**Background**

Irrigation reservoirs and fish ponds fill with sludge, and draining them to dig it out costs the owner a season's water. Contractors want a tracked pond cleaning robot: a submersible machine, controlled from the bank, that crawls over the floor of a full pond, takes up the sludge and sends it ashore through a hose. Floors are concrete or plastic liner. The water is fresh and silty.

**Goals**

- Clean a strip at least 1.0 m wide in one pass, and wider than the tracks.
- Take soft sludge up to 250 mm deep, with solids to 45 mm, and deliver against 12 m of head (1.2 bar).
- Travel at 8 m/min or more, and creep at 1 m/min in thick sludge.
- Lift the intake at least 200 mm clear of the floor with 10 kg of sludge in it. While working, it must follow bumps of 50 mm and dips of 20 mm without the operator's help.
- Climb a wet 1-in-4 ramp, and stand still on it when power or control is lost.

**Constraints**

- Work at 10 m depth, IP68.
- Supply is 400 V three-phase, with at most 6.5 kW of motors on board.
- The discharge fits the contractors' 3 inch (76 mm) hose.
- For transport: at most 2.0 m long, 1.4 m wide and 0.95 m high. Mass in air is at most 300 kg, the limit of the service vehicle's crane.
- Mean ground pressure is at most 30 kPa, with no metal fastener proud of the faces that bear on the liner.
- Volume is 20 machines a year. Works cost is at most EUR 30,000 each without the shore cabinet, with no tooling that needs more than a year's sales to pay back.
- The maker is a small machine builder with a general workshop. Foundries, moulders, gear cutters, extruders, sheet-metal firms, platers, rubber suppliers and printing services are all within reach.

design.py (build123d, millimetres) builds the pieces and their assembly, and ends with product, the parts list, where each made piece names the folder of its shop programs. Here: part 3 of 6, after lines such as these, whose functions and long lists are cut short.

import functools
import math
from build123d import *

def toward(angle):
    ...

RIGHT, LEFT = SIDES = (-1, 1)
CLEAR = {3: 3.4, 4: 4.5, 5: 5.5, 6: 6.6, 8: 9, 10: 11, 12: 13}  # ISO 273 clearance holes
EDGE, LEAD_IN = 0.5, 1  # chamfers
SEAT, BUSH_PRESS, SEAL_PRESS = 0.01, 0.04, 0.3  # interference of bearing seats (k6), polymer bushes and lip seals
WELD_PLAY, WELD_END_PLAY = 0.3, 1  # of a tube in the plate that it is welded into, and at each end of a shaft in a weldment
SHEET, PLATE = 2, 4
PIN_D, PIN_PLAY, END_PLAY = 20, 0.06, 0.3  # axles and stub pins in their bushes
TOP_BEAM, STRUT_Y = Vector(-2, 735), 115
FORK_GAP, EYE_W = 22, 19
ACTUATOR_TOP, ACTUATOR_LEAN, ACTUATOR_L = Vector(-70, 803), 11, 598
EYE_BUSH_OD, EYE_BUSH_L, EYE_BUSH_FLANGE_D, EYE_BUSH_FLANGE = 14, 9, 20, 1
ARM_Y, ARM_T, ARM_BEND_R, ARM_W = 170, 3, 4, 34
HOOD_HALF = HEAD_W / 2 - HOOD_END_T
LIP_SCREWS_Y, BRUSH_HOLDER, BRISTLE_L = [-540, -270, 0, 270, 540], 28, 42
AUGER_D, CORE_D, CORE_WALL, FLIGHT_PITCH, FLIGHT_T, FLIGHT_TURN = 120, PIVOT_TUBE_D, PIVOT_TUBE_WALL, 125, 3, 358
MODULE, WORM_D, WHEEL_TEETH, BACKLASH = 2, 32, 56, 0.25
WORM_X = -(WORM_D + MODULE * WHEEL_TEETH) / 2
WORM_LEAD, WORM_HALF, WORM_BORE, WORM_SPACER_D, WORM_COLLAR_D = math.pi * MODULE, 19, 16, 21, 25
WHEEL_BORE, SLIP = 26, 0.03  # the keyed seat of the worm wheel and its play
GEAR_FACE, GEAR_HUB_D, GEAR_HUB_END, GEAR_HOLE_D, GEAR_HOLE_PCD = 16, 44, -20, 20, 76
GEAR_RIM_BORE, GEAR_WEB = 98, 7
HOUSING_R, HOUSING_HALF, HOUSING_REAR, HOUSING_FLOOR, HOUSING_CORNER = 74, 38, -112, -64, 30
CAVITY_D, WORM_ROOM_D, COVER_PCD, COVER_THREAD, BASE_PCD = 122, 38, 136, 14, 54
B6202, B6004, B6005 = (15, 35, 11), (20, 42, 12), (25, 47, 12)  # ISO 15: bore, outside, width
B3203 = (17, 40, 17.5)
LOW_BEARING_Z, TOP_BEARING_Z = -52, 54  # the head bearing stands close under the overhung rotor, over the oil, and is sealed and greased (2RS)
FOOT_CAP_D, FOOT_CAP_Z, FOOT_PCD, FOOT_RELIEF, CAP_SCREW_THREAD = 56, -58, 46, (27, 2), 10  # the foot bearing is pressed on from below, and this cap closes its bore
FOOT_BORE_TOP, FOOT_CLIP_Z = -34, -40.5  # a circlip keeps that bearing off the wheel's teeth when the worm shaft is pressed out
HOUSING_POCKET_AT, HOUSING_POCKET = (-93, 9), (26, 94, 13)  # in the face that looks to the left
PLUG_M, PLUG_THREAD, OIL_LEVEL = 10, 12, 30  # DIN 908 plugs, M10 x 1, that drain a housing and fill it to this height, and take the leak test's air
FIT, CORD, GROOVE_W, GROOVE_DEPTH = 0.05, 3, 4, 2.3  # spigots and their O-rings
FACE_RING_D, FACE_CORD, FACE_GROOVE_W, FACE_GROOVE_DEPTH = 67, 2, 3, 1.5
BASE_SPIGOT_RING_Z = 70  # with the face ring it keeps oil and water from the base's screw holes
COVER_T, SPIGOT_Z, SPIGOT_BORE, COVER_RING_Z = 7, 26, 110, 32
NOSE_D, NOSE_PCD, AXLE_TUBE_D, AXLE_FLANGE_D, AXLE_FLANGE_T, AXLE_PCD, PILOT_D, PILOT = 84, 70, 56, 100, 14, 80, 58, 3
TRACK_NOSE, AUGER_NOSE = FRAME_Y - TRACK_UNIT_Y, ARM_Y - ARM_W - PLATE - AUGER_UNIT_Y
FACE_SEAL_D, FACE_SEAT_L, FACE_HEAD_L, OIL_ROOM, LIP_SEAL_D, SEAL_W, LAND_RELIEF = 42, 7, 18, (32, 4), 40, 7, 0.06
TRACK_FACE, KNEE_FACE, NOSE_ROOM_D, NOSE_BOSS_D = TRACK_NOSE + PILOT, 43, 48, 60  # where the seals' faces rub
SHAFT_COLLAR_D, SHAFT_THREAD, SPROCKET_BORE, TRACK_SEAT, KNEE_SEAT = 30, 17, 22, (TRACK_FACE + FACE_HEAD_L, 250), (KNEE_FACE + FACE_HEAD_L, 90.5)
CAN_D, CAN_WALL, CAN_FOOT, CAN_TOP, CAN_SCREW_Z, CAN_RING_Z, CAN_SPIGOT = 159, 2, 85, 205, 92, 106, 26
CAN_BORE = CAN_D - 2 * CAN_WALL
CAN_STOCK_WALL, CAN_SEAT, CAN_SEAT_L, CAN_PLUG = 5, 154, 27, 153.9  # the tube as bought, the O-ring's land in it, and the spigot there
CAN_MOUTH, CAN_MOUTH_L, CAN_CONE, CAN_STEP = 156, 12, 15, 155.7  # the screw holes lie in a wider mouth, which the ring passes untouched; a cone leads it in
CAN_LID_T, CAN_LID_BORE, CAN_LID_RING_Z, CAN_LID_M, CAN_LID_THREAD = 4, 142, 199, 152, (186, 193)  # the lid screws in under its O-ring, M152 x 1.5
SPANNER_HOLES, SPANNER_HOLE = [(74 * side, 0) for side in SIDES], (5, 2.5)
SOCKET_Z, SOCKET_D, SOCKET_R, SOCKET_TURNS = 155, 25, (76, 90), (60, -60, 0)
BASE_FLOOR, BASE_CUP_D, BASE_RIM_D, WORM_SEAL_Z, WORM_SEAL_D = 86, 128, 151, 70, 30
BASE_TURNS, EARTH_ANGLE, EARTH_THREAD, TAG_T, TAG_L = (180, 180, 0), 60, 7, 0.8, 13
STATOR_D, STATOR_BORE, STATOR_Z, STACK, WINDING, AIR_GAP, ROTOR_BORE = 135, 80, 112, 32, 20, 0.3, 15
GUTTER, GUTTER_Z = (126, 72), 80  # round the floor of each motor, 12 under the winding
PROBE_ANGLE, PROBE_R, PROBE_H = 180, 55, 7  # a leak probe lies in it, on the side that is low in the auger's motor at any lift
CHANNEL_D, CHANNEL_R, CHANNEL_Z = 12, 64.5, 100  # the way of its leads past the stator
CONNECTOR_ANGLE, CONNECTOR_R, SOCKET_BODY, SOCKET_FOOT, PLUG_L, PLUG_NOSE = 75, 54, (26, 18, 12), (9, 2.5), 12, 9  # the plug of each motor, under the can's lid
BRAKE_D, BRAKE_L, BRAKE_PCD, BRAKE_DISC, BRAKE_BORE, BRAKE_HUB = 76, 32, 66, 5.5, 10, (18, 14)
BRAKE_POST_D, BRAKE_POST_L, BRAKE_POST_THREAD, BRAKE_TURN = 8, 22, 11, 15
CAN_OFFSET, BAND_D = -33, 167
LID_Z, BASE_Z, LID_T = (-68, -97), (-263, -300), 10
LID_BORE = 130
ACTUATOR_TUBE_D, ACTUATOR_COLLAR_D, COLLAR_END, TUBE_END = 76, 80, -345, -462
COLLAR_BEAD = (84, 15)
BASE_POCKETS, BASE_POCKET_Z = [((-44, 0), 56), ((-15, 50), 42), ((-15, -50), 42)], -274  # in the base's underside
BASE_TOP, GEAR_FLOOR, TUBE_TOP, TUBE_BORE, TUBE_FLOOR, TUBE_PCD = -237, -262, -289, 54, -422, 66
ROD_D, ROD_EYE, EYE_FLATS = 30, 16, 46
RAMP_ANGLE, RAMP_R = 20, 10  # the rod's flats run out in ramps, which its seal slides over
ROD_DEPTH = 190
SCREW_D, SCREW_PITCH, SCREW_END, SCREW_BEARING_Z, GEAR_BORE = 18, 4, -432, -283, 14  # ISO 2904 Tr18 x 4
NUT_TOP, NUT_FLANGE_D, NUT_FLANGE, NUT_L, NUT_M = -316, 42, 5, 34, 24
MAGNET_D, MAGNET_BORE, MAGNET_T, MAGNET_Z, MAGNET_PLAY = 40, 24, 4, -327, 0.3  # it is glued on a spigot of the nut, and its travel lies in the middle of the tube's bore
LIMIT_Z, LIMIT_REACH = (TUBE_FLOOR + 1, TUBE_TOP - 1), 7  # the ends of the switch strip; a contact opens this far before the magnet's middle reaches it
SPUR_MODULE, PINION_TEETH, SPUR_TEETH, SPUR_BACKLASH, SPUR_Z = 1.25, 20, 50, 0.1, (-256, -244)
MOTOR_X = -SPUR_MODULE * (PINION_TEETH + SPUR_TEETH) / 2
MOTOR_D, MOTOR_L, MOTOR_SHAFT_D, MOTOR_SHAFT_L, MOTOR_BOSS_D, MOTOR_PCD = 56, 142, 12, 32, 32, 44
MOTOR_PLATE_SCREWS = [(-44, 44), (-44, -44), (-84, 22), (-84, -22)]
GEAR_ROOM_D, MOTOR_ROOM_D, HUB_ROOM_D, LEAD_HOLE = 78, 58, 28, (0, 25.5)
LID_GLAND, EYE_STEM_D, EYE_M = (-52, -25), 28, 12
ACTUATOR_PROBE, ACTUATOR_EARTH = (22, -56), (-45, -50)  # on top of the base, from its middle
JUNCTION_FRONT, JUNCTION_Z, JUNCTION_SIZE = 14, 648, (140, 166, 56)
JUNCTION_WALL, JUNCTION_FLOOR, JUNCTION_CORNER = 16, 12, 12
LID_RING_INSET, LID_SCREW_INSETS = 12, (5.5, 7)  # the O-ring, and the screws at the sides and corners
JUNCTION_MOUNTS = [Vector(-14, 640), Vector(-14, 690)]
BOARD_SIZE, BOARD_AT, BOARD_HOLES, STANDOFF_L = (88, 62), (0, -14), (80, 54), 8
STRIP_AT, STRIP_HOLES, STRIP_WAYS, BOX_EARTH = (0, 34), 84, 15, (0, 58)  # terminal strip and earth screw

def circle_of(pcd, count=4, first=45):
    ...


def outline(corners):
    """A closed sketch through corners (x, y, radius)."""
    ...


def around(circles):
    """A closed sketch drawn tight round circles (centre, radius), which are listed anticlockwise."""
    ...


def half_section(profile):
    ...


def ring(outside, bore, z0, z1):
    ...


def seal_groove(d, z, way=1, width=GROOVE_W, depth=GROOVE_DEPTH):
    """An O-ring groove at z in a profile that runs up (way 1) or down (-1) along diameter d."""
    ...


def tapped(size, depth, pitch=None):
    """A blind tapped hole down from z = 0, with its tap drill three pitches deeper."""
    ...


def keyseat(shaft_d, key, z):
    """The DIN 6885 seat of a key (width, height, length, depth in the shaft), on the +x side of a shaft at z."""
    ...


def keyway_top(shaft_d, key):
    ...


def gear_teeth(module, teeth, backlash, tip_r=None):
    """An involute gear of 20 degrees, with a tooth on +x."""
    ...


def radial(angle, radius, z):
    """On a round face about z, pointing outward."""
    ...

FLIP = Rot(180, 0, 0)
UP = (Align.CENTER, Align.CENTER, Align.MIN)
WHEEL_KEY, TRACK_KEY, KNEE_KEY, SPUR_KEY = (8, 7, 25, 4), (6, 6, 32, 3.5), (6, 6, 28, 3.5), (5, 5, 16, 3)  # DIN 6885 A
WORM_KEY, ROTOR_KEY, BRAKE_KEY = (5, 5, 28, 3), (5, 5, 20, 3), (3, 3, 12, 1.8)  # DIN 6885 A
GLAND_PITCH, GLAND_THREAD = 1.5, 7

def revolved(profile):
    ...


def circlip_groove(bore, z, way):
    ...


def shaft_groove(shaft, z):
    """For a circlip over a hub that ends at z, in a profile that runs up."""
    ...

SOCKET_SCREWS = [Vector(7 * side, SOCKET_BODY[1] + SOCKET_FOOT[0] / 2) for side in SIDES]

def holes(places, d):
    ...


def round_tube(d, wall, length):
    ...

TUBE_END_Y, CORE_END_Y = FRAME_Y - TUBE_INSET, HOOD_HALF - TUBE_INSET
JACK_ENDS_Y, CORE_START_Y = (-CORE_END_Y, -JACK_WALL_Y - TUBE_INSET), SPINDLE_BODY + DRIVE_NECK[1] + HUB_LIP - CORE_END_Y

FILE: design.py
# The fixed brush and the auger work under the hood
def make_strip_brush():
    """The holder's flange lies on z = 0 and the bristles point to -x."""
    edge = -BRUSH_HOLDER / 2
    with BuildPart() as brush:
        with BuildSketch(Plane.XZ):
            Polygon((-edge, 0), (-edge, 2), (edge + 3, 2), (edge + 3, 8), (edge - 8, 8), (edge - 8, 6.5), (edge - BRISTLE_L, 8), (edge - BRISTLE_L, 0), (edge - 8, 1.5), (edge - 8, 0), align=None)
        extrude(amount=HOOD_HALF - 2, both=True)
        with Locations(*[(0, y, 2) for y in LIP_SCREWS_Y]):
            Hole(CLEAR[6] / 2)
    return brush.part


def make_auger_core():
    return round_tube(CORE_D, CORE_WALL, CORE_END_Y - CORE_START_Y)


def flight_rise(r):
    """Half the thickness of a flight along its axis, at that radius."""
    return FLIGHT_T / 2 * math.hypot(1, FLIGHT_PITCH / (2 * math.pi * r))


FLIGHT_RADII = [(CORE_D + WELD_PLAY) / 2, 35, AUGER_D / 2]


def helical(section, turn=FLIGHT_TURN):
    with BuildPart() as flight:
        sweep(Plane.XZ * outline(section), Helix(FLIGHT_PITCH, FLIGHT_PITCH * turn / 360, CORE_D / 2, mode=Mode.PRIVATE).edge(), is_frenet=True)
    return flight.part


def make_right_hand_flight():
    return helical([(r, -flight_rise(r), 0) for r in FLIGHT_RADII] + [(r, flight_rise(r), 0) for r in FLIGHT_RADII[::-1]])


def make_left_hand_flight():
    return mirror(make_right_hand_flight(), Plane.XZ)


# ---------------------------------------------------------------- worm units
# Gearing, bearings, seals and motor under each can

NOSE_SCREW_PCD = NOSE_PCD + 2
WORM_HELIX = math.degrees(math.atan(MODULE / WORM_D))
STATOR_TOP, WORM_FOOT = STATOR_Z + STACK, LOW_BEARING_Z + B6202[2]
BRAKE_Z = STATOR_TOP + BRAKE_POST_L + PLATE
WORM_END = BRAKE_Z + BRAKE_HUB[1] + 3
WORM_SEATS = FOOT_SEAT, WORM_SEAT, HEAD_SEAT, WORM_LAND = B6202[0] + SEAT, WORM_BORE + SEAT, B6004[0] + SEAT, B6004[0] - LAND_RELIEF
WORM_SHAFT = [(0, LOW_BEARING_Z), (FOOT_SEAT, LOW_BEARING_Z, LEAD_IN), (FOOT_SEAT, WORM_FOOT), (WORM_BORE - 0.1, WORM_FOOT + LEAD_IN), (WORM_BORE - 0.1, -WORM_HALF - LEAD_IN), (WORM_SEAT, -WORM_HALF),
              (WORM_SEAT, WORM_HALF), (WORM_COLLAR_D, WORM_HALF), (WORM_COLLAR_D, TOP_BEARING_Z),
              (HEAD_SEAT, TOP_BEARING_Z), (HEAD_SEAT, TOP_BEARING_Z + B6004[2]), (WORM_LAND, TOP_BEARING_Z + B6004[2] + EDGE), (WORM_LAND, STATOR_Z, LEAD_IN), (ROTOR_BORE - 0.02, STATOR_Z), *shaft_groove(ROTOR_BORE, STATOR_TOP),
              (ROTOR_BORE - 0.02, BRAKE_Z, EDGE), (BRAKE_BORE - 0.02, BRAKE_Z), *shaft_groove(BRAKE_BORE, BRAKE_Z + BRAKE_HUB[1]), (BRAKE_BORE - 0.02, WORM_END, EDGE), (0, WORM_END)]
WORM_KEYS = [(WORM_BORE, WORM_KEY, 0), (ROTOR_BORE, ROTOR_KEY, STATOR_Z + STACK / 2), (BRAKE_BORE, BRAKE_KEY, BRAKE_Z + BRAKE_HUB[1] / 2)]  # the auger's unit leaves the last one unused
WORM = [(WORM_BORE, -WORM_HALF, EDGE), (WORM_D + 2 * MODULE, -WORM_HALF, 3), (WORM_D + 2 * MODULE, WORM_HALF, 3), (WORM_BORE, WORM_HALF, EDGE)]
WORM_SPACER = [(WORM_BORE, WORM_FOOT, 0.3), (WORM_SPACER_D, WORM_FOOT, 0.3), (WORM_SPACER_D, -WORM_HALF, 0.3), (WORM_BORE, -WORM_HALF, 0.3)]  # it takes the worm's thrust to the foot bearing's inner ring
FOOT_RING_Z, FOOT_RELIEF_Z = (FOOT_CAP_Z + LOW_BEARING_Z) / 2, LOW_BEARING_Z - FOOT_RELIEF[1]
FOOT_CAP = [(PLUG_M, HOUSING_FLOOR), (FOOT_CAP_D, HOUSING_FLOOR, EDGE), (FOOT_CAP_D, FOOT_CAP_Z), (B6202[1] - FIT, FOOT_CAP_Z), *seal_groove(B6202[1] - FIT, FOOT_RING_Z, 1, FACE_GROOVE_W, FACE_GROOVE_DEPTH),
            (B6202[1] - FIT, LOW_BEARING_Z, EDGE), (FOOT_RELIEF[0], LOW_BEARING_Z), (FOOT_RELIEF[0], FOOT_RELIEF_Z), (PLUG_M, FOOT_RELIEF_Z)]
WORM_BORES = [(0, HOUSING_R), (B6004[1] + 2 * LEAD_IN, HOUSING_R), (B6004[1], HOUSING_R - LEAD_IN), (B6004[1], TOP_BEARING_Z - 1), (WORM_ROOM_D, TOP_BEARING_Z - 1), (WORM_ROOM_D, FOOT_BORE_TOP),
              (B6202[1], FOOT_BORE_TOP), *circlip_groove(B6202[1], FOOT_CLIP_Z, 1)[::-1], (B6202[1], FOOT_CAP_Z + LEAD_IN), (B6202[1] + 2 * LEAD_IN, FOOT_CAP_Z),
              (FOOT_CAP_D + 1, FOOT_CAP_Z), (FOOT_CAP_D + 1, HOUSING_FLOOR - 1), (0, HOUSING_FLOOR - 1)]
WORM_AXIS = Location((WORM_X, 0, 0), (-90, 0, 0))  # in the gear housing
WORM_GAP = [math.pi * MODULE / 2 + 2 * depth * math.tan(math.radians(20)) for depth in (-1.25 * MODULE, 1.25 * MODULE)]  # widths of the groove at its root and over the tips
WHEEL_KEY_Z = (GEAR_HUB_END + GEAR_FACE / 2) / 2
WHEEL_SPACER = [(B6005[0] + 0.1, -HOUSING_HALF, 0.3), (31, -HOUSING_HALF, 0.3), (31, GEAR_HUB_END, 0.3), (B6005[0] + 0.1, GEAR_HUB_END, 0.3)]
COVER_RIM = [(SPIGOT_BORE, SPIGOT_Z), (CAVITY_D - FIT, SPIGOT_Z, LEAD_IN), *seal_groove(CAVITY_D - FIT, COVER_RING_Z), (CAVITY_D - FIT, HOUSING_HALF), (2 * HOUSING_R, HOUSING_HALF), (2 * HOUSING_R, HOUSING_HALF + COVER_T, LEAD_IN)]
BLIND_END = HOUSING_HALF + B6005[2] + 0.2
BLIND_COVER = [*COVER_RIM, (62, HOUSING_HALF + COVER_T), (62, BLIND_END + 5, 2), (0, BLIND_END + 5), (0, BLIND_END + 1), (38, BLIND_END + 1), (38, BLIND_END), (B6005[1], BLIND_END), (B6005[1], HOUSING_HALF, EDGE), (SPIGOT_BORE, HOUSING_HALF)]


def can_spigot(z, way):
    """From the shoulder at z that a can stands on to the end of the spigot, which runs that way."""
    step = z + way * (CAN_MOUTH_L - EDGE)
    return [(CAN_STEP, z), (CAN_STEP, step, EDGE), (CAN_PLUG, step), *seal_groove(CAN_PLUG, z + way * (CAN_RING_Z - CAN_FOOT), way), (CAN_PLUG, z + way * CAN_SPIGOT, LEAD_IN)]


MOTOR_BASE = [(WORM_SEAL_D, TOP_BEARING_Z + B6004[2] + 0.2, EDGE), (B6004[1] - FIT, TOP_BEARING_Z + B6004[2] + 0.2, EDGE),
              *seal_groove(B6004[1] - FIT, BASE_SPIGOT_RING_Z, 1, FACE_GROOVE_W, FACE_GROOVE_DEPTH), (B6004[1] - FIT, HOUSING_R), (CAN_D, HOUSING_R, LEAD_IN), (CAN_D, CAN_FOOT),
              *can_spigot(CAN_FOOT, 1), (BASE_RIM_D, CAN_FOOT + CAN_SPIGOT), (BASE_RIM_D, STATOR_TOP, EDGE), (STATOR_D - 0.04, STATOR_TOP, LEAD_IN),
              (STATOR_D - 0.04, STATOR_Z), (BASE_CUP_D, STATOR_Z), (BASE_CUP_D, BASE_FLOOR), (22, BASE_FLOOR), (22, WORM_SEAL_Z + SEAL_W), (WORM_SEAL_D, WORM_SEAL_Z + SEAL_W)]
RIM_WALL = (BASE_RIM_D - STATOR_D) / 2
STATOR_SCREW, BASE_EARTH = radial(PROBE_ANGLE - 180, BASE_RIM_D / 2, STATOR_Z + STACK / 2), Rot(0, 0, EARTH_ANGLE) * Pos((BASE_RIM_D - RIM_WALL) / 2, 0, STATOR_Z + STACK)
BRAKE_POSTS, BRAKE_SCREWS = circle_of(BASE_RIM_D - RIM_WALL, 3, BRAKE_TURN), circle_of(BRAKE_PCD, 3, BRAKE_TURN)
CHANNEL = toward(PROBE_ANGLE) * CHANNEL_R
FILLER, DRAIN = Location((HOUSING_REAR, OIL_LEVEL, 0), (0, -90, 0)), WORM_AXIS * Pos(0, 0, HOUSING_FLOOR) * FLIP
OIL_PLUGS = FILLER, DRAIN
CONNECTOR_SEAT = Rot(0, 0, CONNECTOR_ANGLE) * Pos(CONNECTOR_R, 0)  # on the brake plate
CAN_SCREW_ANGLES, CAN_SCREW_DEPTH = (60, 180, 300), 7.5
HOUSING_OUTLINE = [(HOUSING_REAR, HOUSING_R, 4), (HOUSING_REAR, HOUSING_FLOOR, HOUSING_CORNER), (0, HOUSING_FLOOR, 0), (0, HOUSING_R, 0)]


def outer_bearing_z(face):
    """Where the bearing behind a face seal begins."""
    return face - FACE_SEAT_L - OIL_ROOM[1] - SEAL_W - 1 - B6005[2]


def seal_bore(face):
    """From the face seal inward; lip seal and bearing go in from inside, each against a shoulder."""
    seat, lip, bearing = face - FACE_SEAT_L, face - FACE_SEAT_L - OIL_ROOM[1], outer_bearing_z(face) + B6005[2]
    return [(FACE_SEAL_D, face, LEAD_IN), (FACE_SEAL_D, seat), (OIL_ROOM[0], seat), (OIL_ROOM[0], lip), (LIP_SEAL_D, lip), (LIP_SEAL_D, bearing, EDGE), (B6005[1], bearing)]

AXLE_HOUSING = [*COVER_RIM, (AXLE_TUBE_D, HOUSING_HALF + COVER_T), (AXLE_TUBE_D, TRACK_NOSE - AXLE_FLANGE_T), (AXLE_FLANGE_D, TRACK_NOSE - AXLE_FLANGE_T), (AXLE_FLANGE_D, TRACK_NOSE, EDGE), (PILOT_D, TRACK_NOSE),
                (PILOT_D, TRACK_FACE, EDGE), *seal_bore(TRACK_FACE), (B6005[1], outer_bearing_z(TRACK_FACE) - 1), (NOSE_ROOM_D, outer_bearing_z(TRACK_FACE) - 2), (NOSE_ROOM_D, HOUSING_HALF, EDGE), (SPIGOT_BORE, HOUSING_HALF)]
NOSE_COVER = [(NOSE_BOSS_D, outer_bearing_z(KNEE_FACE), EDGE), (NOSE_BOSS_D, SPIGOT_Z), *COVER_RIM[1:], (NOSE_D, HOUSING_HALF + COVER_T), (NOSE_D, AUGER_NOSE, EDGE), (PILOT_D, AUGER_NOSE), (PILOT_D, AUGER_NOSE + PILOT, EDGE),
              (NOSE_ROOM_D, AUGER_NOSE + PILOT, EDGE), (NOSE_ROOM_D, KNEE_FACE), *seal_bore(KNEE_FACE), (B6005[1], outer_bearing_z(KNEE_FACE), EDGE)]
SHAFT_SEATS = SHAFT_SEAT, SHAFT_LAND = B6005[0] + SEAT, B6005[0] - LAND_RELIEF  # the bearing passes over the seals' land without touching it


def output_shaft(face, seat):
    start, bearing = -HOUSING_HALF - B6005[2], outer_bearing_z(face)
    return [(0, start), (SHAFT_SEAT, start, LEAD_IN), (SHAFT_SEAT, GEAR_HUB_END + EDGE), (WHEEL_BORE - SLIP, GEAR_HUB_END + 2 * EDGE), (WHEEL_BORE - SLIP, GEAR_FACE / 2), (SHAFT_COLLAR_D, GEAR_FACE / 2),
            (SHAFT_COLLAR_D, bearing), (SHAFT_SEAT, bearing), (SHAFT_SEAT, bearing + B6005[2]), (SHAFT_LAND, bearing + B6005[2] + EDGE), (SHAFT_LAND, seat[0], EDGE), (SPROCKET_BORE - 0.02, seat[0]),
            (SPROCKET_BORE - 0.02, seat[1], EDGE), (0, seat[1])]


TRACK_SHAFT, KNEE_SHAFT = output_shaft(TRACK_FACE, TRACK_SEAT), output_shaft(KNEE_FACE, KNEE_SEAT)


def housing_pocket(inset=0):
    with BuildSketch(mode=Mode.PRIVATE) as pocket:
        with Locations(HOUSING_POCKET_AT):
            RectangleRounded(*[size - 2 * inset for size in HOUSING_POCKET[:2]], max(HOUSING_POCKET[0] / 2 - 1 - inset, 0.2))
    return pocket.sketch


def make_gear_housing():
    """z is the axis of the output shaft; the worm stands along y."""
    with BuildPart() as housing:
        with BuildSketch():
            add(outline(HOUSING_OUTLINE))
            Circle(HOUSING_R)
            fillet([v for v in vertices() if abs(v.Y - HOUSING_FLOOR) < 0.01 and v.X > -HOUSING_R], 20)
            Circle(CAVITY_D / 2, mode=Mode.SUBTRACT)
        extrude(amount=HOUSING_HALF, both=True)
        chamfer([e for e in edges().filter_by(GeomType.CIRCLE) if abs(e.radius - CAVITY_D / 2) < 0.01], LEAD_IN)
        with BuildSketch(Plane.XY.offset(-HOUSING_HALF)):
            add(housing_pocket())
        extrude(amount=HOUSING_POCKET[2], mode=Mode.SUBTRACT)
        with Locations(WORM_AXIS):
            add(revolved(WORM_BORES), mode=Mode.SUBTRACT)
        with Locations(WORM_AXIS * Pos(0, 0, HOUSING_R)):
            add(revolved(ring(FACE_RING_D + FACE_GROOVE_W, FACE_RING_D - FACE_GROOVE_W, -FACE_GROOVE_DEPTH, 0)), mode=Mode.SUBTRACT)
            with Locations(*circle_of(BASE_PCD)):
                add(tapped(5, CAP_SCREW_THREAD), mode=Mode.SUBTRACT)
        with Locations(WORM_AXIS * Pos(0, 0, FOOT_CAP_Z) * FLIP):
            with Locations(*circle_of(FOOT_PCD)):
                add(tapped(5, CAP_SCREW_THREAD + 2), mode=Mode.SUBTRACT)
        with Locations(Pos(0, 0, HOUSING_HALF), FLIP * Pos(0, 0, HOUSING_HALF)):
            with Locations(*circle_of(COVER_PCD)):
                add(tapped(6, COVER_THREAD), mode=Mode.SUBTRACT)
        with Locations(FILLER):
            CounterBoreHole((PLUG_M - 1) / 2, PLUG_M / 2, PLUG_THREAD, WORM_X - HOUSING_REAR)
    return housing.part


def make_foot_cap():
    with BuildPart() as cap:
        revolve(half_section(FOOT_CAP), Axis.Z)
        with Locations(*[p + Vector(0, 0, FOOT_CAP_Z) for p in circle_of(FOOT_PCD)]):
            Hole(CLEAR[5] / 2)
    return cap.part


def make_worm_shaft():
    with BuildPart() as shaft:
        revolve(half_section(WORM_SHAFT), Axis.Z)
        add([keyseat(*seat) for seat in WORM_KEYS], mode=Mode.SUBTRACT)
    return shaft.part


def make_worm():
    """Single start, right hand; at z = 0 the groove faces +x."""
    root = WORM_D / 2 - 1.25 * MODULE
    groove = [(root + k * 2.5 * MODULE, side * WORM_GAP[k] / 2, 0) for k, side in ((0, -1), (1, -1), (1, 1), (0, 1))]
    turn = sweep(Plane.XZ * outline(groove), Helix(WORM_LEAD, WORM_LEAD, root).edge(), is_frenet=True)
    with BuildPart() as worm:
        revolve(half_section(WORM), Axis.Z)
        for k in range(-4, 4):
            add(Pos(0, 0, k * WORM_LEAD) * turn, mode=Mode.SUBTRACT)
        Box(keyway_top(WORM_BORE, WORM_KEY), WORM_KEY[0], 3 * WORM_HALF, align=(Align.MIN, Align.CENTER, Align.CENTER), mode=Mode.SUBTRACT)
    return worm.part


def make_worm_spacer():
    with BuildPart() as spacer:
        revolve(half_section(WORM_SPACER), Axis.Z)
    return spacer.part


def make_worm_wheel():
    """Throated: toward both faces its teeth rise round the worm."""
    pitch_r, half = MODULE * WHEEL_TEETH / 2, GEAR_FACE / 2
    twist, rise = math.degrees(half * math.tan(math.radians(WORM_HELIX)) / pitch_r), WORM_D / 2 - math.sqrt((WORM_D / 2) ** 2 - half ** 2)
    middle = gear_teeth(MODULE, WHEEL_TEETH, BACKLASH).face().outer_wire()
    rim = gear_teeth(MODULE * (1 + rise / pitch_r), WHEEL_TEETH, 2 * BACKLASH, pitch_r + 1.75 * MODULE).face().outer_wire()
    with BuildPart() as wheel:
        add(Solid.make_loft([Location((0, 0, k * half), (0, 0, k * twist)) * (rim if k else middle) for k in (-1, 0, 1)]))
        for side in SIDES:
            revolve(half_section(ring(GEAR_RIM_BORE, GEAR_HUB_D, side * GEAR_WEB / 2, side * GEAR_FACE)), Axis.Z, mode=Mode.SUBTRACT)
        revolve(half_section([(0, GEAR_HUB_END), (GEAR_HUB_D, GEAR_HUB_END, EDGE), (GEAR_HUB_D, -half), (0, -half)]), Axis.Z)
        revolve(half_section([(0, GEAR_HUB_END), (WHEEL_BORE + 2 * EDGE, GEAR_HUB_END), (WHEEL_BORE, GEAR_HUB_END + EDGE), (WHEEL_BORE, half - EDGE), (WHEEL_BORE + 2 * EDGE, half), (0, half)]), Axis.Z, mode=Mode.SUBTRACT)
        with Locations(*circle_of(GEAR_HOLE_PCD, 6, 30)):
            Cylinder(GEAR_HOLE_D / 2, 2 * GEAR_FACE, mode=Mode.SUBTRACT)
        Box(keyway_top(WHEEL_BORE, WHEEL_KEY), WHEEL_KEY[0], -3 * GEAR_HUB_END, align=(Align.MIN, Align.CENTER, Align.CENTER), mode=Mode.SUBTRACT)
    return wheel.part


def make_wheel_spacer():
    with BuildPart() as spacer:
        revolve(half_section(WHEEL_SPACER), Axis.Z)
    return spacer.part


def keyed_shaft(profile, key, seat):
    with BuildPart() as shaft:
        revolve(half_section(profile), Axis.Z)
        add(keyseat(WHEEL_BORE, WHEEL_KEY, WHEEL_KEY_Z), mode=Mode.SUBTRACT)
        add(keyseat(SPROCKET_BORE, key, sum(seat) / 2), mode=Mode.SUBTRACT)
        with Locations((0, 0, seat[1])):
            add(tapped(6, SHAFT_THREAD), mode=Mode.SUBTRACT)
    return shaft.part


def make_track_shaft():
    return keyed_shaft(TRACK_SHAFT, TRACK_KEY, TRACK_SEAT)


def make_knee_shaft():
    return keyed_shaft(KNEE_SHAFT, KNEE_KEY, KNEE_SEAT)


def gear_cover(profile):
    with BuildPart() as cover:
        revolve(half_section(profile), Axis.Z)
        with Locations(*[p + Vector(0, 0, HOUSING_HALF) for p in circle_of(COVER_PCD)]):
            Cylinder(CLEAR[6] / 2, COVER_T, align=UP, mode=Mode.SUBTRACT)
    return cover.part


def make_blind_cover():
    return gear_cover(BLIND_COVER)


def make_axle_housing():
    with BuildPart() as housing:
        add(gear_cover(AXLE_HOUSING))
        with Locations(*[p + Vector(0, 0, TRACK_NOSE - AXLE_FLANGE_T) for p in circle_of(AXLE_PCD)]):
            Cylinder(4, AXLE_FLANGE_T, align=UP, mode=Mode.SUBTRACT)
    return housing.part


def make_nose_cover():
    with BuildPart() as cover:
        add(gear_cover(NOSE_COVER))
        revolve(half_section(ring(SPIGOT_BORE, NOSE_BOSS_D, SPIGOT_Z, HOUSING_HALF)), Axis.Z, mode=Mode.SUBTRACT)
        with Locations(*[p + Vector(0, 0, AUGER_NOSE) for p in circle_of(NOSE_SCREW_PCD)]):
            add(tapped(6, 11), mode=Mode.SUBTRACT)
    return cover.part


def can_screw_seats(z, radius):
    return [radial(angle, radius, z) for angle in CAN_SCREW_ANGLES]


def make_motor_base():
    with BuildPart() as base:
        revolve(half_section(MOTOR_BASE), Axis.Z)
        revolve(half_section(ring(*GUTTER, GUTTER_Z, BASE_FLOOR)), Axis.Z, mode=Mode.SUBTRACT)
        with Locations(*[p + Vector(0, 0, HOUSING_R) for p in circle_of(BASE_PCD)]):
            Cylinder(CLEAR[5] / 2, BASE_FLOOR - HOUSING_R, align=UP, mode=Mode.SUBTRACT)
        with Locations(*can_screw_seats(CAN_SCREW_Z, CAN_MOUTH / 2)):
            add(tapped(5, CAN_SCREW_DEPTH), mode=Mode.SUBTRACT)
        with Locations(STATOR_SCREW):
            Hole(2.5, RIM_WALL + 1)
        with Locations(BASE_EARTH):
            add(tapped(4, EARTH_THREAD), mode=Mode.SUBTRACT)
        with Locations(*[p + Vector(0, 0, STATOR_TOP) for p in BRAKE_POSTS]):
            add(tapped(4, BRAKE_POST_THREAD), mode=Mode.SUBTRACT)
        with Locations(CHANNEL + Vector(0, 0, CHANNEL_Z)):
            Cylinder(CHANNEL_D / 2, STATOR_TOP - CHANNEL_Z, align=UP, mode=Mode.SUBTRACT)
    return base.part


def lead_in(mouth):
    """The length of the cone from a mouth of that size to the land of a can's O-ring."""
    return (mouth - CAN_SEAT) / 2 / math.tan(math.radians(CAN_CONE))


def can_seat(z, way):
    """From the O-ring's land out to the end of a can at z; the tube runs that way from there."""
    return [(CAN_SEAT, z + way * CAN_SEAT_L), (CAN_SEAT, z + way * (CAN_MOUTH_L + lead_in(CAN_MOUTH))), (CAN_MOUTH, z + way * CAN_MOUTH_L), (CAN_MOUTH, z, EDGE), (CAN_D, z)]


CAN_THREAD, LID_RELIEF = (CAN_LID_THREAD[0] - 1, CAN_LID_THREAD[1] + 2), (CAN_LID_M - 2.2, CAN_LID_THREAD[1] + 2.5)
CAN_HEAD = [(CAN_D, CAN_TOP), (CAN_STEP, CAN_TOP), (CAN_SEAT, CAN_TOP - lead_in(CAN_STEP)), (CAN_SEAT, CAN_THREAD[1]), (CAN_LID_M, CAN_THREAD[1]), (CAN_LID_M, CAN_THREAD[0])]
CAN_BODY = [(CAN_BORE, CAN_THREAD[0]), (CAN_BORE, CAN_FOOT + CAN_SEAT_L + lead_in(CAN_BORE))]
MOTOR_CAN = [*can_seat(CAN_FOOT, 1), *CAN_HEAD, *CAN_BODY]
MOTOR_CAN_LID = [(CAN_LID_BORE, CAN_LID_THREAD[0]), (CAN_LID_M, CAN_LID_THREAD[0], LEAD_IN), (CAN_LID_M, CAN_LID_THREAD[1]), (LID_RELIEF[0], CAN_LID_THREAD[1]), LID_RELIEF, (CAN_PLUG, LID_RELIEF[1], 0.3),
                 *seal_groove(CAN_PLUG, CAN_LID_RING_Z), (CAN_PLUG, CAN_TOP), (CAN_D, CAN_TOP), (CAN_D, CAN_TOP + CAN_LID_T, LEAD_IN), (0, CAN_TOP + CAN_LID_T), (0, CAN_TOP), (CAN_LID_BORE, CAN_TOP)]
ACTUATOR_SHELL = [*can_seat(BASE_Z[0], 1), *can_seat(LID_Z[1], -1)[::-1]]


def can_tube(profile, screw_rows):
    with BuildPart() as tube:
        revolve(half_section(profile), Axis.Z)
        with Locations(*[seat for z in screw_rows for seat in can_screw_seats(z, CAN_D / 2)]):
            Hole(CLEAR[5] / 2, 2 * CAN_WALL)
    return tube.part


def make_motor_can():
    with BuildPart() as can:
        add(can_tube(MOTOR_CAN, [CAN_SCREW_Z]))
        with Locations(radial(0, CAN_D / 2, SOCKET_Z)):
            Hole(SOCKET_D / 2, 4 * CAN_WALL)
    return can.part


def make_motor_can_lid():
    with BuildPart() as lid:
        revolve(half_section(MOTOR_CAN_LID), Axis.Z)
        with Locations(*[(*p, CAN_TOP + CAN_LID_T) for p in SPANNER_HOLES]):
            Hole(SPANNER_HOLE[0] / 2, SPANNER_HOLE[1])
    return lid.part


def make_motor_rotor():
    """It slides on over its key and is held by a circlip, so it lifts off the screws of the base."""
    end, d = STATOR_TOP, STATOR_BORE - 2 * AIR_GAP
    with BuildPart() as rotor:
        revolve(half_section([(ROTOR_BORE, STATOR_Z), (56, STATOR_Z), (56, STATOR_Z - 8), (d - 3, STATOR_Z - 8), (d - 3, STATOR_Z), (d, STATOR_Z), (d, end), (d - 3, end), (d - 3, end + 8), (56, end + 8), (56, end), (ROTOR_BORE, end)]), Axis.Z)
        with Locations((0, 0, STATOR_Z)):
            Box(keyway_top(ROTOR_BORE, ROTOR_KEY), ROTOR_KEY[0], STACK, align=(Align.MIN, Align.CENTER, Align.MIN), mode=Mode.SUBTRACT)
    return rotor.part


def make_brake_post():
    with BuildPart() as post:
        revolve(half_section(ring(BRAKE_POST_D, CLEAR[4], 0, BRAKE_POST_L)), Axis.Z)
    return post.part


SOCKET_HOLES = [(CONNECTOR_SEAT * Pos(p)).position for p in SOCKET_SCREWS]


def brake_plate_blank():
    posts = [(p, BRAKE_POST_D / 2 + 1) for p in BRAKE_POSTS]
    lobe = [((CONNECTOR_SEAT * Pos(SOCKET_BODY[0] / 2 - 4, y)).position, 6) for y in (0, SOCKET_SCREWS[0].Y)]
    with BuildSketch(mode=Mode.PRIVATE) as blank:
        add(around([posts[0], *lobe, *posts[1:]]))
        Circle(BRAKE_HUB[0] / 2 + 2, mode=Mode.SUBTRACT)
        add(holes(BRAKE_POSTS + BRAKE_SCREWS, CLEAR[4]), mode=Mode.SUBTRACT)
    return blank.sketch


def make_brake_plate():
    # Keeps the leads off the rotor and carries the motor's socket; on a track motor it carries the brake too, and is the face that its disc rubs on
    with BuildPart() as plate:
        extrude(brake_plate_blank(), PLATE)
        with Locations(*SOCKET_HOLES):
            Cylinder(1.5, PLATE, align=UP, mode=Mode.SUBTRACT)
    return plate.part


def make_brake_body():
    """Coil body and armature on three sleeves; it is screwed down on z = 0."""
    bore, gap = BRAKE_HUB[0] + 1, BRAKE_DISC + 4
    with BuildPart() as body:
        revolve(half_section([(bore, BRAKE_DISC), (BRAKE_D - 1, BRAKE_DISC), (BRAKE_D - 1, gap), (BRAKE_D, gap), (BRAKE_D, BRAKE_L, EDGE), (bore, BRAKE_L)]), Axis.Z)
        with Locations(*BRAKE_SCREWS):
            Cylinder(3.5, BRAKE_DISC, align=UP)
            Cylinder(2.15, BRAKE_L, align=UP, mode=Mode.SUBTRACT)
    return body.part


def make_brake_disc():
    with BuildPart() as disc:
        revolve(half_section([(BRAKE_BORE, 0), (BRAKE_PCD - 9, 0), (BRAKE_PCD - 9, BRAKE_DISC), (BRAKE_HUB[0], BRAKE_DISC), BRAKE_HUB, (BRAKE_BORE, BRAKE_HUB[1])]), Axis.Z)
        Box(keyway_top(BRAKE_BORE, BRAKE_KEY), BRAKE_KEY[0], BRAKE_HUB[1], align=(Align.MIN, Align.CENTER, Align.MIN), mode=Mode.SUBTRACT)
    return disc.part


# ---------------------------------------------------------------- lift actuator: lid, can and base are drawn about their own axis
# Motor, spur gears, screw, nut and limit contacts inside can and tube

SCREW_AXIS = Vector(-CAN_OFFSET)
MOTOR_AXIS = SCREW_AXIS + Vector(MOTOR_X)
LID_SCREW_Z, LID_RING_Z = LID_Z[1] - (CAN_SCREW_Z - CAN_FOOT), LID_Z[1] - (CAN_RING_Z - CAN_FOOT)
BASE_SCREW_Z, BASE_RING_Z = BASE_Z[0] + CAN_SCREW_Z - CAN_FOOT, BASE_Z[0] + CAN_RING_Z - CAN_FOOT
ACTUATOR_LID = [(LID_BORE, LID_Z[1] - CAN_SPIGOT), *can_spigot(LID_Z[1], -1)[::-1], (BAND_D, LID_Z[1], EDGE), (BAND_D, LID_Z[0], 7),
                (0, LID_Z[0]), (0, LID_Z[0] - LID_T), (LID_BORE, LID_Z[0] - LID_T)]
ACTUATOR_BASE = [(0, BASE_Z[1]), (BAND_D, BASE_Z[1], 5), (BAND_D, BASE_Z[0], EDGE), *can_spigot(BASE_Z[0], 1), (0, BASE_TOP)]
SCREW_SEAT_TOP = SCREW_BEARING_Z + B3203[2]
TUBE_RING_Z = (TUBE_TOP + BASE_Z[1]) / 2
ROD_BUSH = (ROD_D, 34, 26, 42, 2)
ROD_SEAL_D, ROD_SEAL_FLARE, ROD_SEAL_Z = 40, 0.6, TUBE_END + 12  # its seat, how much wider its free outer lip is, and its shoulder
SEAL_CLIP_Z, BEAD_TOP = ROD_SEAL_Z - SEAL_W - 2, COLLAR_END + COLLAR_BEAD[1]
ACTUATOR_TUBE = [(ROD_SEAL_D, TUBE_END, EDGE), (ACTUATOR_TUBE_D, TUBE_END, 2), (ACTUATOR_TUBE_D, COLLAR_END), (COLLAR_BEAD[0], COLLAR_END, LEAD_IN), (COLLAR_BEAD[0], BEAD_TOP, LEAD_IN),
                 (ACTUATOR_COLLAR_D - FIT, BEAD_TOP), *seal_groove(ACTUATOR_COLLAR_D - FIT, TUBE_RING_Z, 1, FACE_GROOVE_W, FACE_GROOVE_DEPTH),
                 (ACTUATOR_COLLAR_D - FIT, TUBE_TOP, EDGE), (TUBE_BORE, TUBE_TOP, EDGE), (TUBE_BORE, TUBE_FLOOR), (ROD_BUSH[1], TUBE_FLOOR, EDGE),
                 (ROD_BUSH[1], ROD_SEAL_Z), (ROD_SEAL_D, ROD_SEAL_Z), *circlip_groove(ROD_SEAL_D, SEAL_CLIP_Z, 1)[::-1]]
ROD_TOP, ROD_END = MAGNET_Z - NUT_FLANGE, -ACTUATOR_L - ROD_EYE
ROD_THREAD = ROD_TOP - (NUT_TOP - NUT_L) + 3
ACTUATOR_ROD = [(0, ROD_END), (ROD_D - PIN_PLAY, ROD_END, 4), (ROD_D - PIN_PLAY, ROD_TOP, EDGE), (0, ROD_TOP)]
LIFT_NUT = [(SCREW_D, NUT_TOP - NUT_L), (NUT_M, NUT_TOP - NUT_L, LEAD_IN), (NUT_M, ROD_TOP - 3), (NUT_M - 2.2, ROD_TOP - 3), (NUT_M - 2.2, ROD_TOP), (NUT_FLANGE_D, ROD_TOP, EDGE), (NUT_FLANGE_D, MAGNET_Z, EDGE),
            (MAGNET_BORE - MAGNET_PLAY, MAGNET_Z), (MAGNET_BORE - MAGNET_PLAY, NUT_TOP, EDGE), (SCREW_D, NUT_TOP)]
SCREW_TOP, SCREW_THREAD_TOP = SPUR_Z[1] - 0.5, SCREW_BEARING_Z - 12
SCREW_SEAT = B3203[0] + SEAT
LIFT_SCREW = [(0, SCREW_END), (SCREW_D, SCREW_END, 2), (SCREW_D, SCREW_THREAD_TOP), (SCREW_D - SCREW_PITCH - 1, SCREW_THREAD_TOP), (SCREW_D - SCREW_PITCH - 1, SCREW_BEARING_Z - 4), (22, SCREW_BEARING_Z - 4), (22, SCREW_BEARING_Z),
              (SCREW_SEAT, SCREW_BEARING_Z), (SCREW_SEAT, SCREW_SEAT_TOP - 0.5, EDGE), (GEAR_BORE - 0.02, SCREW_SEAT_TOP - 0.5), (GEAR_BORE - 0.02, SCREW_TOP, EDGE), (0, SCREW_TOP)]
SPUR_KEY_Z = (SCREW_SEAT_TOP + SCREW_TOP) / 2 - 1
SPUR_WHEEL = [(GEAR_BORE, SCREW_SEAT_TOP, 0.3), (23, SCREW_SEAT_TOP, 0.3), (23, SPUR_Z[0]), (SPUR_MODULE * (SPUR_TEETH + 2), SPUR_Z[0]), (SPUR_MODULE * (SPUR_TEETH + 2), SPUR_Z[1]), (GEAR_BORE, SPUR_Z[1], 0.3)]
PINION_END = SPUR_Z[0] - 10
PINION_SCREW_Z = PINION_END + 4.5
PINION = [(MOTOR_SHAFT_D, PINION_END, 0.3), (21, PINION_END, 0.3), (21, SPUR_Z[0] - 0.5), (SPUR_MODULE * (PINION_TEETH + 2), SPUR_Z[0] - 0.5), (SPUR_MODULE * (PINION_TEETH + 2), SPUR_Z[1] + 0.5), (MOTOR_SHAFT_D, SPUR_Z[1] + 0.5, 0.3)]
MOTOR_FACE = BASE_TOP + ARM_T
EYE_STEM_END = LID_Z[0] - LID_T - 18
TOP_EYE = [(0, EYE_STEM_END), (EYE_M, EYE_STEM_END, LEAD_IN), (EYE_M, LID_Z[0] - 3), (9.4, LID_Z[0] - 3), (9.4, LID_Z[0]), (EYE_STEM_D, LID_Z[0], EDGE), (EYE_STEM_D, ROD_EYE, 4), (0, ROD_EYE)]
EYE_RING_D, EYE_HOLE_D = 20, EYE_M + 0.5  # the eye is turned square to the fork, then its nut is drawn tight


def rod_flat(side):
    """What is milled off one side of the rod, as (y, z, radius): the flat at its eye, and the ramp."""
    end, foot, out = ROD_END - 2, ROD_END + EYE_FLATS, ROD_D / 2 + 2
    return [(side * EYE_W / 2, end, 0), (side * EYE_W / 2, foot, RAMP_R), (side * out, foot + (out - EYE_W / 2) / math.tan(math.radians(RAMP_ANGLE)), 0), (side * out, end, 0)]


def eye(profile, z, cuts):
    """A turned bar with two flats and a bushed cross hole at z."""
    with BuildPart() as bar:
        revolve(half_section(profile), Axis.Z)
        with BuildSketch(Plane.YZ):
            add([outline(cut) for cut in cuts])
        extrude(amount=ROD_D, both=True, mode=Mode.SUBTRACT)
        with Locations(Location((0, 0, z), (90, 0, 0))):
            Cylinder(EYE_BUSH_OD / 2, 2 * ROD_D, mode=Mode.SUBTRACT)
    return bar.part


def make_actuator_eye():
    return eye(TOP_EYE, 0, [[(side * y, z, 0) for y, z in ((EYE_W / 2, ROD_D), (EYE_W / 2, ROD_EYE - EYE_FLATS), (ROD_D, ROD_EYE - EYE_FLATS), (ROD_D, ROD_D))] for side in SIDES])


def make_actuator_rod():
    with BuildPart() as rod:
        add(eye(ACTUATOR_ROD, -ACTUATOR_L, [rod_flat(side) for side in SIDES]))
        revolve(half_section([(0, ROD_TOP), (NUT_M, ROD_TOP), (NUT_M, ROD_TOP - ROD_THREAD), (NUT_M - GLAND_PITCH, ROD_TOP - ROD_THREAD), (NUT_M - GLAND_PITCH, ROD_TOP - ROD_DEPTH), (0, ROD_TOP - ROD_DEPTH - 4)]), Axis.Z, mode=Mode.SUBTRACT)
    return rod.part


def make_actuator_lid():
    with BuildPart() as lid:
        revolve(half_section(ACTUATOR_LID), Axis.Z)
        with Locations(SCREW_AXIS + Vector(0, 0, LID_Z[0])):
            Hole(EYE_HOLE_D / 2, LID_T)
            add(revolved(ring(EYE_RING_D + FACE_GROOVE_W, EYE_RING_D - FACE_GROOVE_W, -FACE_GROOVE_DEPTH, 0)), mode=Mode.SUBTRACT)
        with Locations(SCREW_AXIS + Vector(*LID_GLAND, LID_Z[0])):
            Hole(8, LID_T)
        with Locations(*can_screw_seats(LID_SCREW_Z, CAN_MOUTH / 2)):
            add(tapped(5, CAN_SCREW_DEPTH), mode=Mode.SUBTRACT)
    return lid.part


def make_actuator_can():
    return can_tube(ACTUATOR_SHELL, [BASE_SCREW_Z, LID_SCREW_Z])

def make_actuator_base():
    with BuildPart() as base:
        revolve(half_section(ACTUATOR_BASE), Axis.Z)
        with Locations(SCREW_AXIS):
            add(revolved([(0, BASE_Z[1]), (ACTUATOR_COLLAR_D + 2 * LEAD_IN, BASE_Z[1]), (ACTUATOR_COLLAR_D, BASE_Z[1] + LEAD_IN), (ACTUATOR_COLLAR_D, TUBE_TOP), (B3203[1], TUBE_TOP), *circlip_groove(B3203[1], SCREW_BEARING_Z - 1.95, 1), (B3203[1], SCREW_SEAT_TOP),
                          (32, SCREW_SEAT_TOP), (32, GEAR_FLOOR), (GEAR_ROOM_D, GEAR_FLOOR), (GEAR_ROOM_D, BASE_TOP), (0, BASE_TOP)]), mode=Mode.SUBTRACT)
            with Locations(*[p + Vector(0, 0, TUBE_TOP) for p in circle_of(TUBE_PCD)]):
                Cylinder(CLEAR[5] / 2, GEAR_FLOOR - TUBE_TOP, align=UP, mode=Mode.SUBTRACT)
            with Locations((*LEAD_HOLE, TUBE_TOP)):
                Cylinder(2, GEAR_FLOOR - TUBE_TOP, align=UP, mode=Mode.SUBTRACT)
            with Locations(*[(*p, BASE_TOP) for p in MOTOR_PLATE_SCREWS]):
                add(tapped(5, 10), mode=Mode.SUBTRACT)
        with Locations(MOTOR_AXIS):
            add(revolved([(0, PINION_END - 2), (HUB_ROOM_D, PINION_END - 2), (HUB_ROOM_D, GEAR_FLOOR), (MOTOR_ROOM_D, GEAR_FLOOR), (MOTOR_ROOM_D, BASE_TOP), (0, BASE_TOP)]), mode=Mode.SUBTRACT)
        with BuildSketch(Plane.XY.offset(BASE_Z[1])):
            add([holes([p], d) for p, d in BASE_POCKETS])
        extrude(amount=BASE_POCKET_Z - BASE_Z[1], mode=Mode.SUBTRACT)
        with Locations(*can_screw_seats(BASE_SCREW_Z, CAN_MOUTH / 2)):
            add(tapped(5, CAN_SCREW_DEPTH), mode=Mode.SUBTRACT)
        with Locations((*ACTUATOR_EARTH, BASE_TOP)):
            add(tapped(4, EARTH_THREAD), mode=Mode.SUBTRACT)
    return base.part


def make_actuator_tube():
    with BuildPart() as tube:
        revolve(half_section(ACTUATOR_TUBE), Axis.Z)
        with Locations(*[p + Vector(0, 0, TUBE_TOP) for p in circle_of(TUBE_PCD)]):
            add(tapped(5, 12), mode=Mode.SUBTRACT)
    return tube.part


def make_lift_screw():
    with BuildPart() as screw:
        revolve(half_section(LIFT_SCREW), Axis.Z)
        add(keyseat(GEAR_BORE, SPUR_KEY, SPUR_KEY_Z), mode=Mode.SUBTRACT)
        with Locations((0, 0, SCREW_TOP)):
            add(tapped(5, 10), mode=Mode.SUBTRACT)
    return screw.part


def make_lift_nut():
    with BuildPart() as nut:
        revolve(half_section(LIFT_NUT), Axis.Z)
    return nut.part


def spur(profile, teeth):
    with BuildPart() as gear:
        revolve(half_section(profile), Axis.Z)
        with BuildSketch(Plane.XY.offset(profile[3][1])):
            Circle(profile[3][0])
            add(gear_teeth(SPUR_MODULE, teeth, SPUR_BACKLASH), mode=Mode.SUBTRACT)
        extrude(amount=profile[4][1] - profile[3][1], mode=Mode.SUBTRACT)
    return gear.part


def make_spur_wheel():
    with BuildPart() as wheel:
        add(spur(SPUR_WHEEL, SPUR_TEETH))
        with Locations((0, 0, SCREW_SEAT_TOP)):
            Box(keyway_top(GEAR_BORE, SPUR_KEY), SPUR_KEY[0], SPUR_Z[1] - SCREW_SEAT_TOP, align=(Align.MIN, Align.CENTER, Align.MIN), mode=Mode.SUBTRACT)
    return wheel.part


def make_spur_pinion():
    with BuildPart() as pinion:
        add(spur(PINION, PINION_TEETH))
        with Locations(radial(0, 0, PINION_SCREW_Z)):
            Cylinder(2, MOTOR_SHAFT_D, align=UP, mode=Mode.SUBTRACT)
    return pinion.part


def make_motor_plate():
    with BuildPart() as plate:
        with BuildSketch():
            add(around([(Vector(MOTOR_PLATE_SCREWS[k]), 8) for k in (0, 2, 3, 1)] + [(Vector(MOTOR_X + 18, 22 * side), 8) for side in SIDES]))
            add(holes([(MOTOR_X, 0)], MOTOR_BOSS_D + 0.3), mode=Mode.SUBTRACT)
            add(holes([*MOTOR_PLATE_SCREWS, *[Vector(MOTOR_X) + p for p in circle_of(MOTOR_PCD)]], CLEAR[5]), mode=Mode.SUBTRACT)
        extrude(amount=ARM_T)
    return plate.part


def make_lift_motor():
    """Its front face lies on z = 0 and its shaft points to -z."""
    with BuildPart() as motor:
        revolve(half_section([(MOTOR_SHAFT_D + 0.1, -3), (MOTOR_BOSS_D, -3), (MOTOR_BOSS_D, 0), (MOTOR_D, 0, EDGE), (MOTOR_D, 50), (MOTOR_D - 4, 50), (MOTOR_D - 4, MOTOR_L, 2), (0, MOTOR_L), (0, 12), (MOTOR_SHAFT_D + 0.1, 12)]), Axis.Z)
        with Locations(*circle_of(MOTOR_PCD)):
            Cylinder(2.5, 10, align=UP, mode=Mode.SUBTRACT)
        with Locations(*[(0, 17 * side, MOTOR_L) for side in SIDES]):
            Box(4, 1, 6, align=UP)
    return motor.part


def make_lift_motor_shaft():
    with BuildPart() as shaft:
        revolve(half_section([(0, -MOTOR_SHAFT_L), (MOTOR_SHAFT_D - 0.02, -MOTOR_SHAFT_L, EDGE), (MOTOR_SHAFT_D - 0.02, 11.8), (0, 11.8)]), Axis.Z)
        with Locations((MOTOR_SHAFT_D - 1, 0, -MOTOR_SHAFT_L)):
            Box(MOTOR_SHAFT_D, MOTOR_SHAFT_D, 25, align=UP, mode=Mode.SUBTRACT)
    return shaft.part


def make_limit_switch_strip():
    """Two reed contacts in a moulded strip that lies in the tube's bore."""
    with BuildPart() as strip:
        revolve(half_section(ring(TUBE_BORE, TUBE_BORE - 8, *LIMIT_Z)), Axis.Z, 20)
    return strip.part


# ---------------------------------------------------------------- junction box: z points from its floor to its lid, x to the right
# Board, terminals and leak probe under its lid

JUNCTION_PLACE = Location(Plane((JUNCTION_FRONT, -STRUT_Y - PLATE - JUNCTION_SIZE[0] / 2, JUNCTION_Z), x_dir=(0, -1, 0), z_dir=(-1, 0, 0)))
LID_SCREWS = [tuple(k * (size / 2 - LID_SCREW_INSETS[abs(x * y)]) for k, size in zip((x, y), JUNCTION_SIZE)) for x in (-1, 0, 1) for y in (-1, 0, 1) if x or y]
BOARD_POSTS = [(BOARD_AT[0] + x * BOARD_HOLES[0] / 2, BOARD_AT[1] + y * BOARD_HOLES[1] / 2) for x in SIDES for y in SIDES]
STRIP_SCREWS = [(STRIP_AT[0] + x * STRIP_HOLES / 2, STRIP_AT[1]) for x in SIDES]
GLAND_LEVEL, FOOT_THREAD, FLOOR_THREAD = 30, 9.5, 6.5


def box_wall(angle, along, z=GLAND_LEVEL):
    """On the outside of the junction box's wall that faces that way."""
    return Rot(0, 0, angle) * Pos(0, along) * radial(0, JUNCTION_SIZE[angle // 90 % 2] / 2, z)


JUNCTION_GLANDS = [(20, box_wall(0, 40)), (20, box_wall(90, -25)), (20, box_wall(90, 25)), (25, box_wall(270, -25)), (16, box_wall(270, 25))]
JUNCTION_FEET = [box_wall(180, JUNCTION_Z - p.Y, JUNCTION_FRONT - p.X) for p in JUNCTION_MOUNTS]


def junction_face(inset=0):
    """The outside of the box, or a line that far inside it which follows the corners of its room."""
    with BuildSketch(mode=Mode.PRIVATE) as face:
        RectangleRounded(*[size - 2 * inset for size in JUNCTION_SIZE[:2]], JUNCTION_CORNER + JUNCTION_WALL - inset if inset else 8)
    return face.sketch


def make_junction_box():
    with BuildPart() as box:
        extrude(junction_face(), JUNCTION_SIZE[2])
        with BuildSketch(Plane.XY.offset(JUNCTION_FLOOR)):
            add(junction_face(JUNCTION_WALL))
        extrude(amount=JUNCTION_SIZE[2], mode=Mode.SUBTRACT)
        with BuildSketch(Plane.XY.offset(JUNCTION_SIZE[2])):
            add(junction_face(LID_RING_INSET - FACE_GROOVE_W / 2))
            add(junction_face(LID_RING_INSET + FACE_GROOVE_W / 2), mode=Mode.SUBTRACT)
        extrude(amount=-FACE_GROOVE_DEPTH, mode=Mode.SUBTRACT)
        with Locations(*[(*p, JUNCTION_SIZE[2]) for p in LID_SCREWS]):
            add(tapped(5, 11), mode=Mode.SUBTRACT)
        with Locations(*[(*p, JUNCTION_FLOOR) for p in BOARD_POSTS + STRIP_SCREWS]):
            add(tapped(3, FLOOR_THREAD), mode=Mode.SUBTRACT)
        with Locations((*BOX_EARTH, JUNCTION_FLOOR)):
            add(tapped(4, EARTH_THREAD), mode=Mode.SUBTRACT)
        for size, seat in JUNCTION_GLANDS:
            with Locations(seat):
                Hole(size / 2, JUNCTION_WALL + 1)
        with Locations(*JUNCTION_FEET):
            add(tapped(6, FOOT_THREAD), mode=Mode.SUBTRACT)
    return box.part


def make_junction_lid():
    with BuildPart() as lid:
        with BuildSketch():
            add(junction_face())
            add(holes(LID_SCREWS, CLEAR[5]), mode=Mode.SUBTRACT)
        extrude(amount=ARM_T)
    return lid.part


def make_lid_ring():
    """An O-ring as it lies in the groove of the junction box."""
    path = junction_face(LID_RING_INSET).wire()
    with BuildPart() as cord:
        with BuildSketch(Plane(path @ 0, z_dir=path % 0)):
            Circle(FACE_CORD / 2)
        sweep(path=path)
    return cord.part


def make_lift_and_leak_board():
    with BuildPart() as board:
        with BuildSketch():
            Rectangle(*BOARD_SIZE)
            with GridLocations(*BOARD_HOLES, 2, 2):
                Circle(1.6, mode=Mode.SUBTRACT)
        extrude(amount=1.6)
    return board.part


def make_board_standoff():
    with BuildPart() as standoff:
        with BuildSketch():
            RegularPolygon(2.75, 6, major_radius=False)
        extrude(amount=STANDOFF_L)
        Cylinder(1.5, 5, align=(Align.CENTER, Align.CENTER, Align.MAX))
        with Locations((0, 0, STANDOFF_L)):
            Hole(1.5, 6)
    return standoff.part


def make_terminal_strip():
    """Below, nine ways for the phases of the three motors, four for the loop of their thermal switches, and two, bridged, for earth; above, bridged ways for brakes and probes."""
    with BuildPart() as strip:
        Box(STRIP_HOLES + 10, 20, 5, align=UP)
        with GridLocations(5, 1, STRIP_WAYS, 1):
            Box(4.6, 20, 16, align=UP)
            Box(4.6, 10, 26, align=UP)
            with Locations((0, 0, 26)):
                Hole(1.6, 4)
        with GridLocations(STRIP_HOLES, 1, 2, 1):
            Cylinder(CLEAR[3] / 2, 5, align=UP, mode=Mode.SUBTRACT)
    return strip.part


def make_leak_probe():
    with BuildPart() as probe:
        Box(24, 8, 4, align=UP)
        with GridLocations(14, 1, 2, 1):
            Cylinder(1, PROBE_H, align=UP)
    return probe.part


# ---------------------------------------------------------------- places

def up(z):
    return Pos(0, 0, z)


def ring_of(place, pcd, z, flip=False):
    return [place * Pos(p) * up(z) * (FLIP if flip else Pos()) for p in circle_of(pcd)]
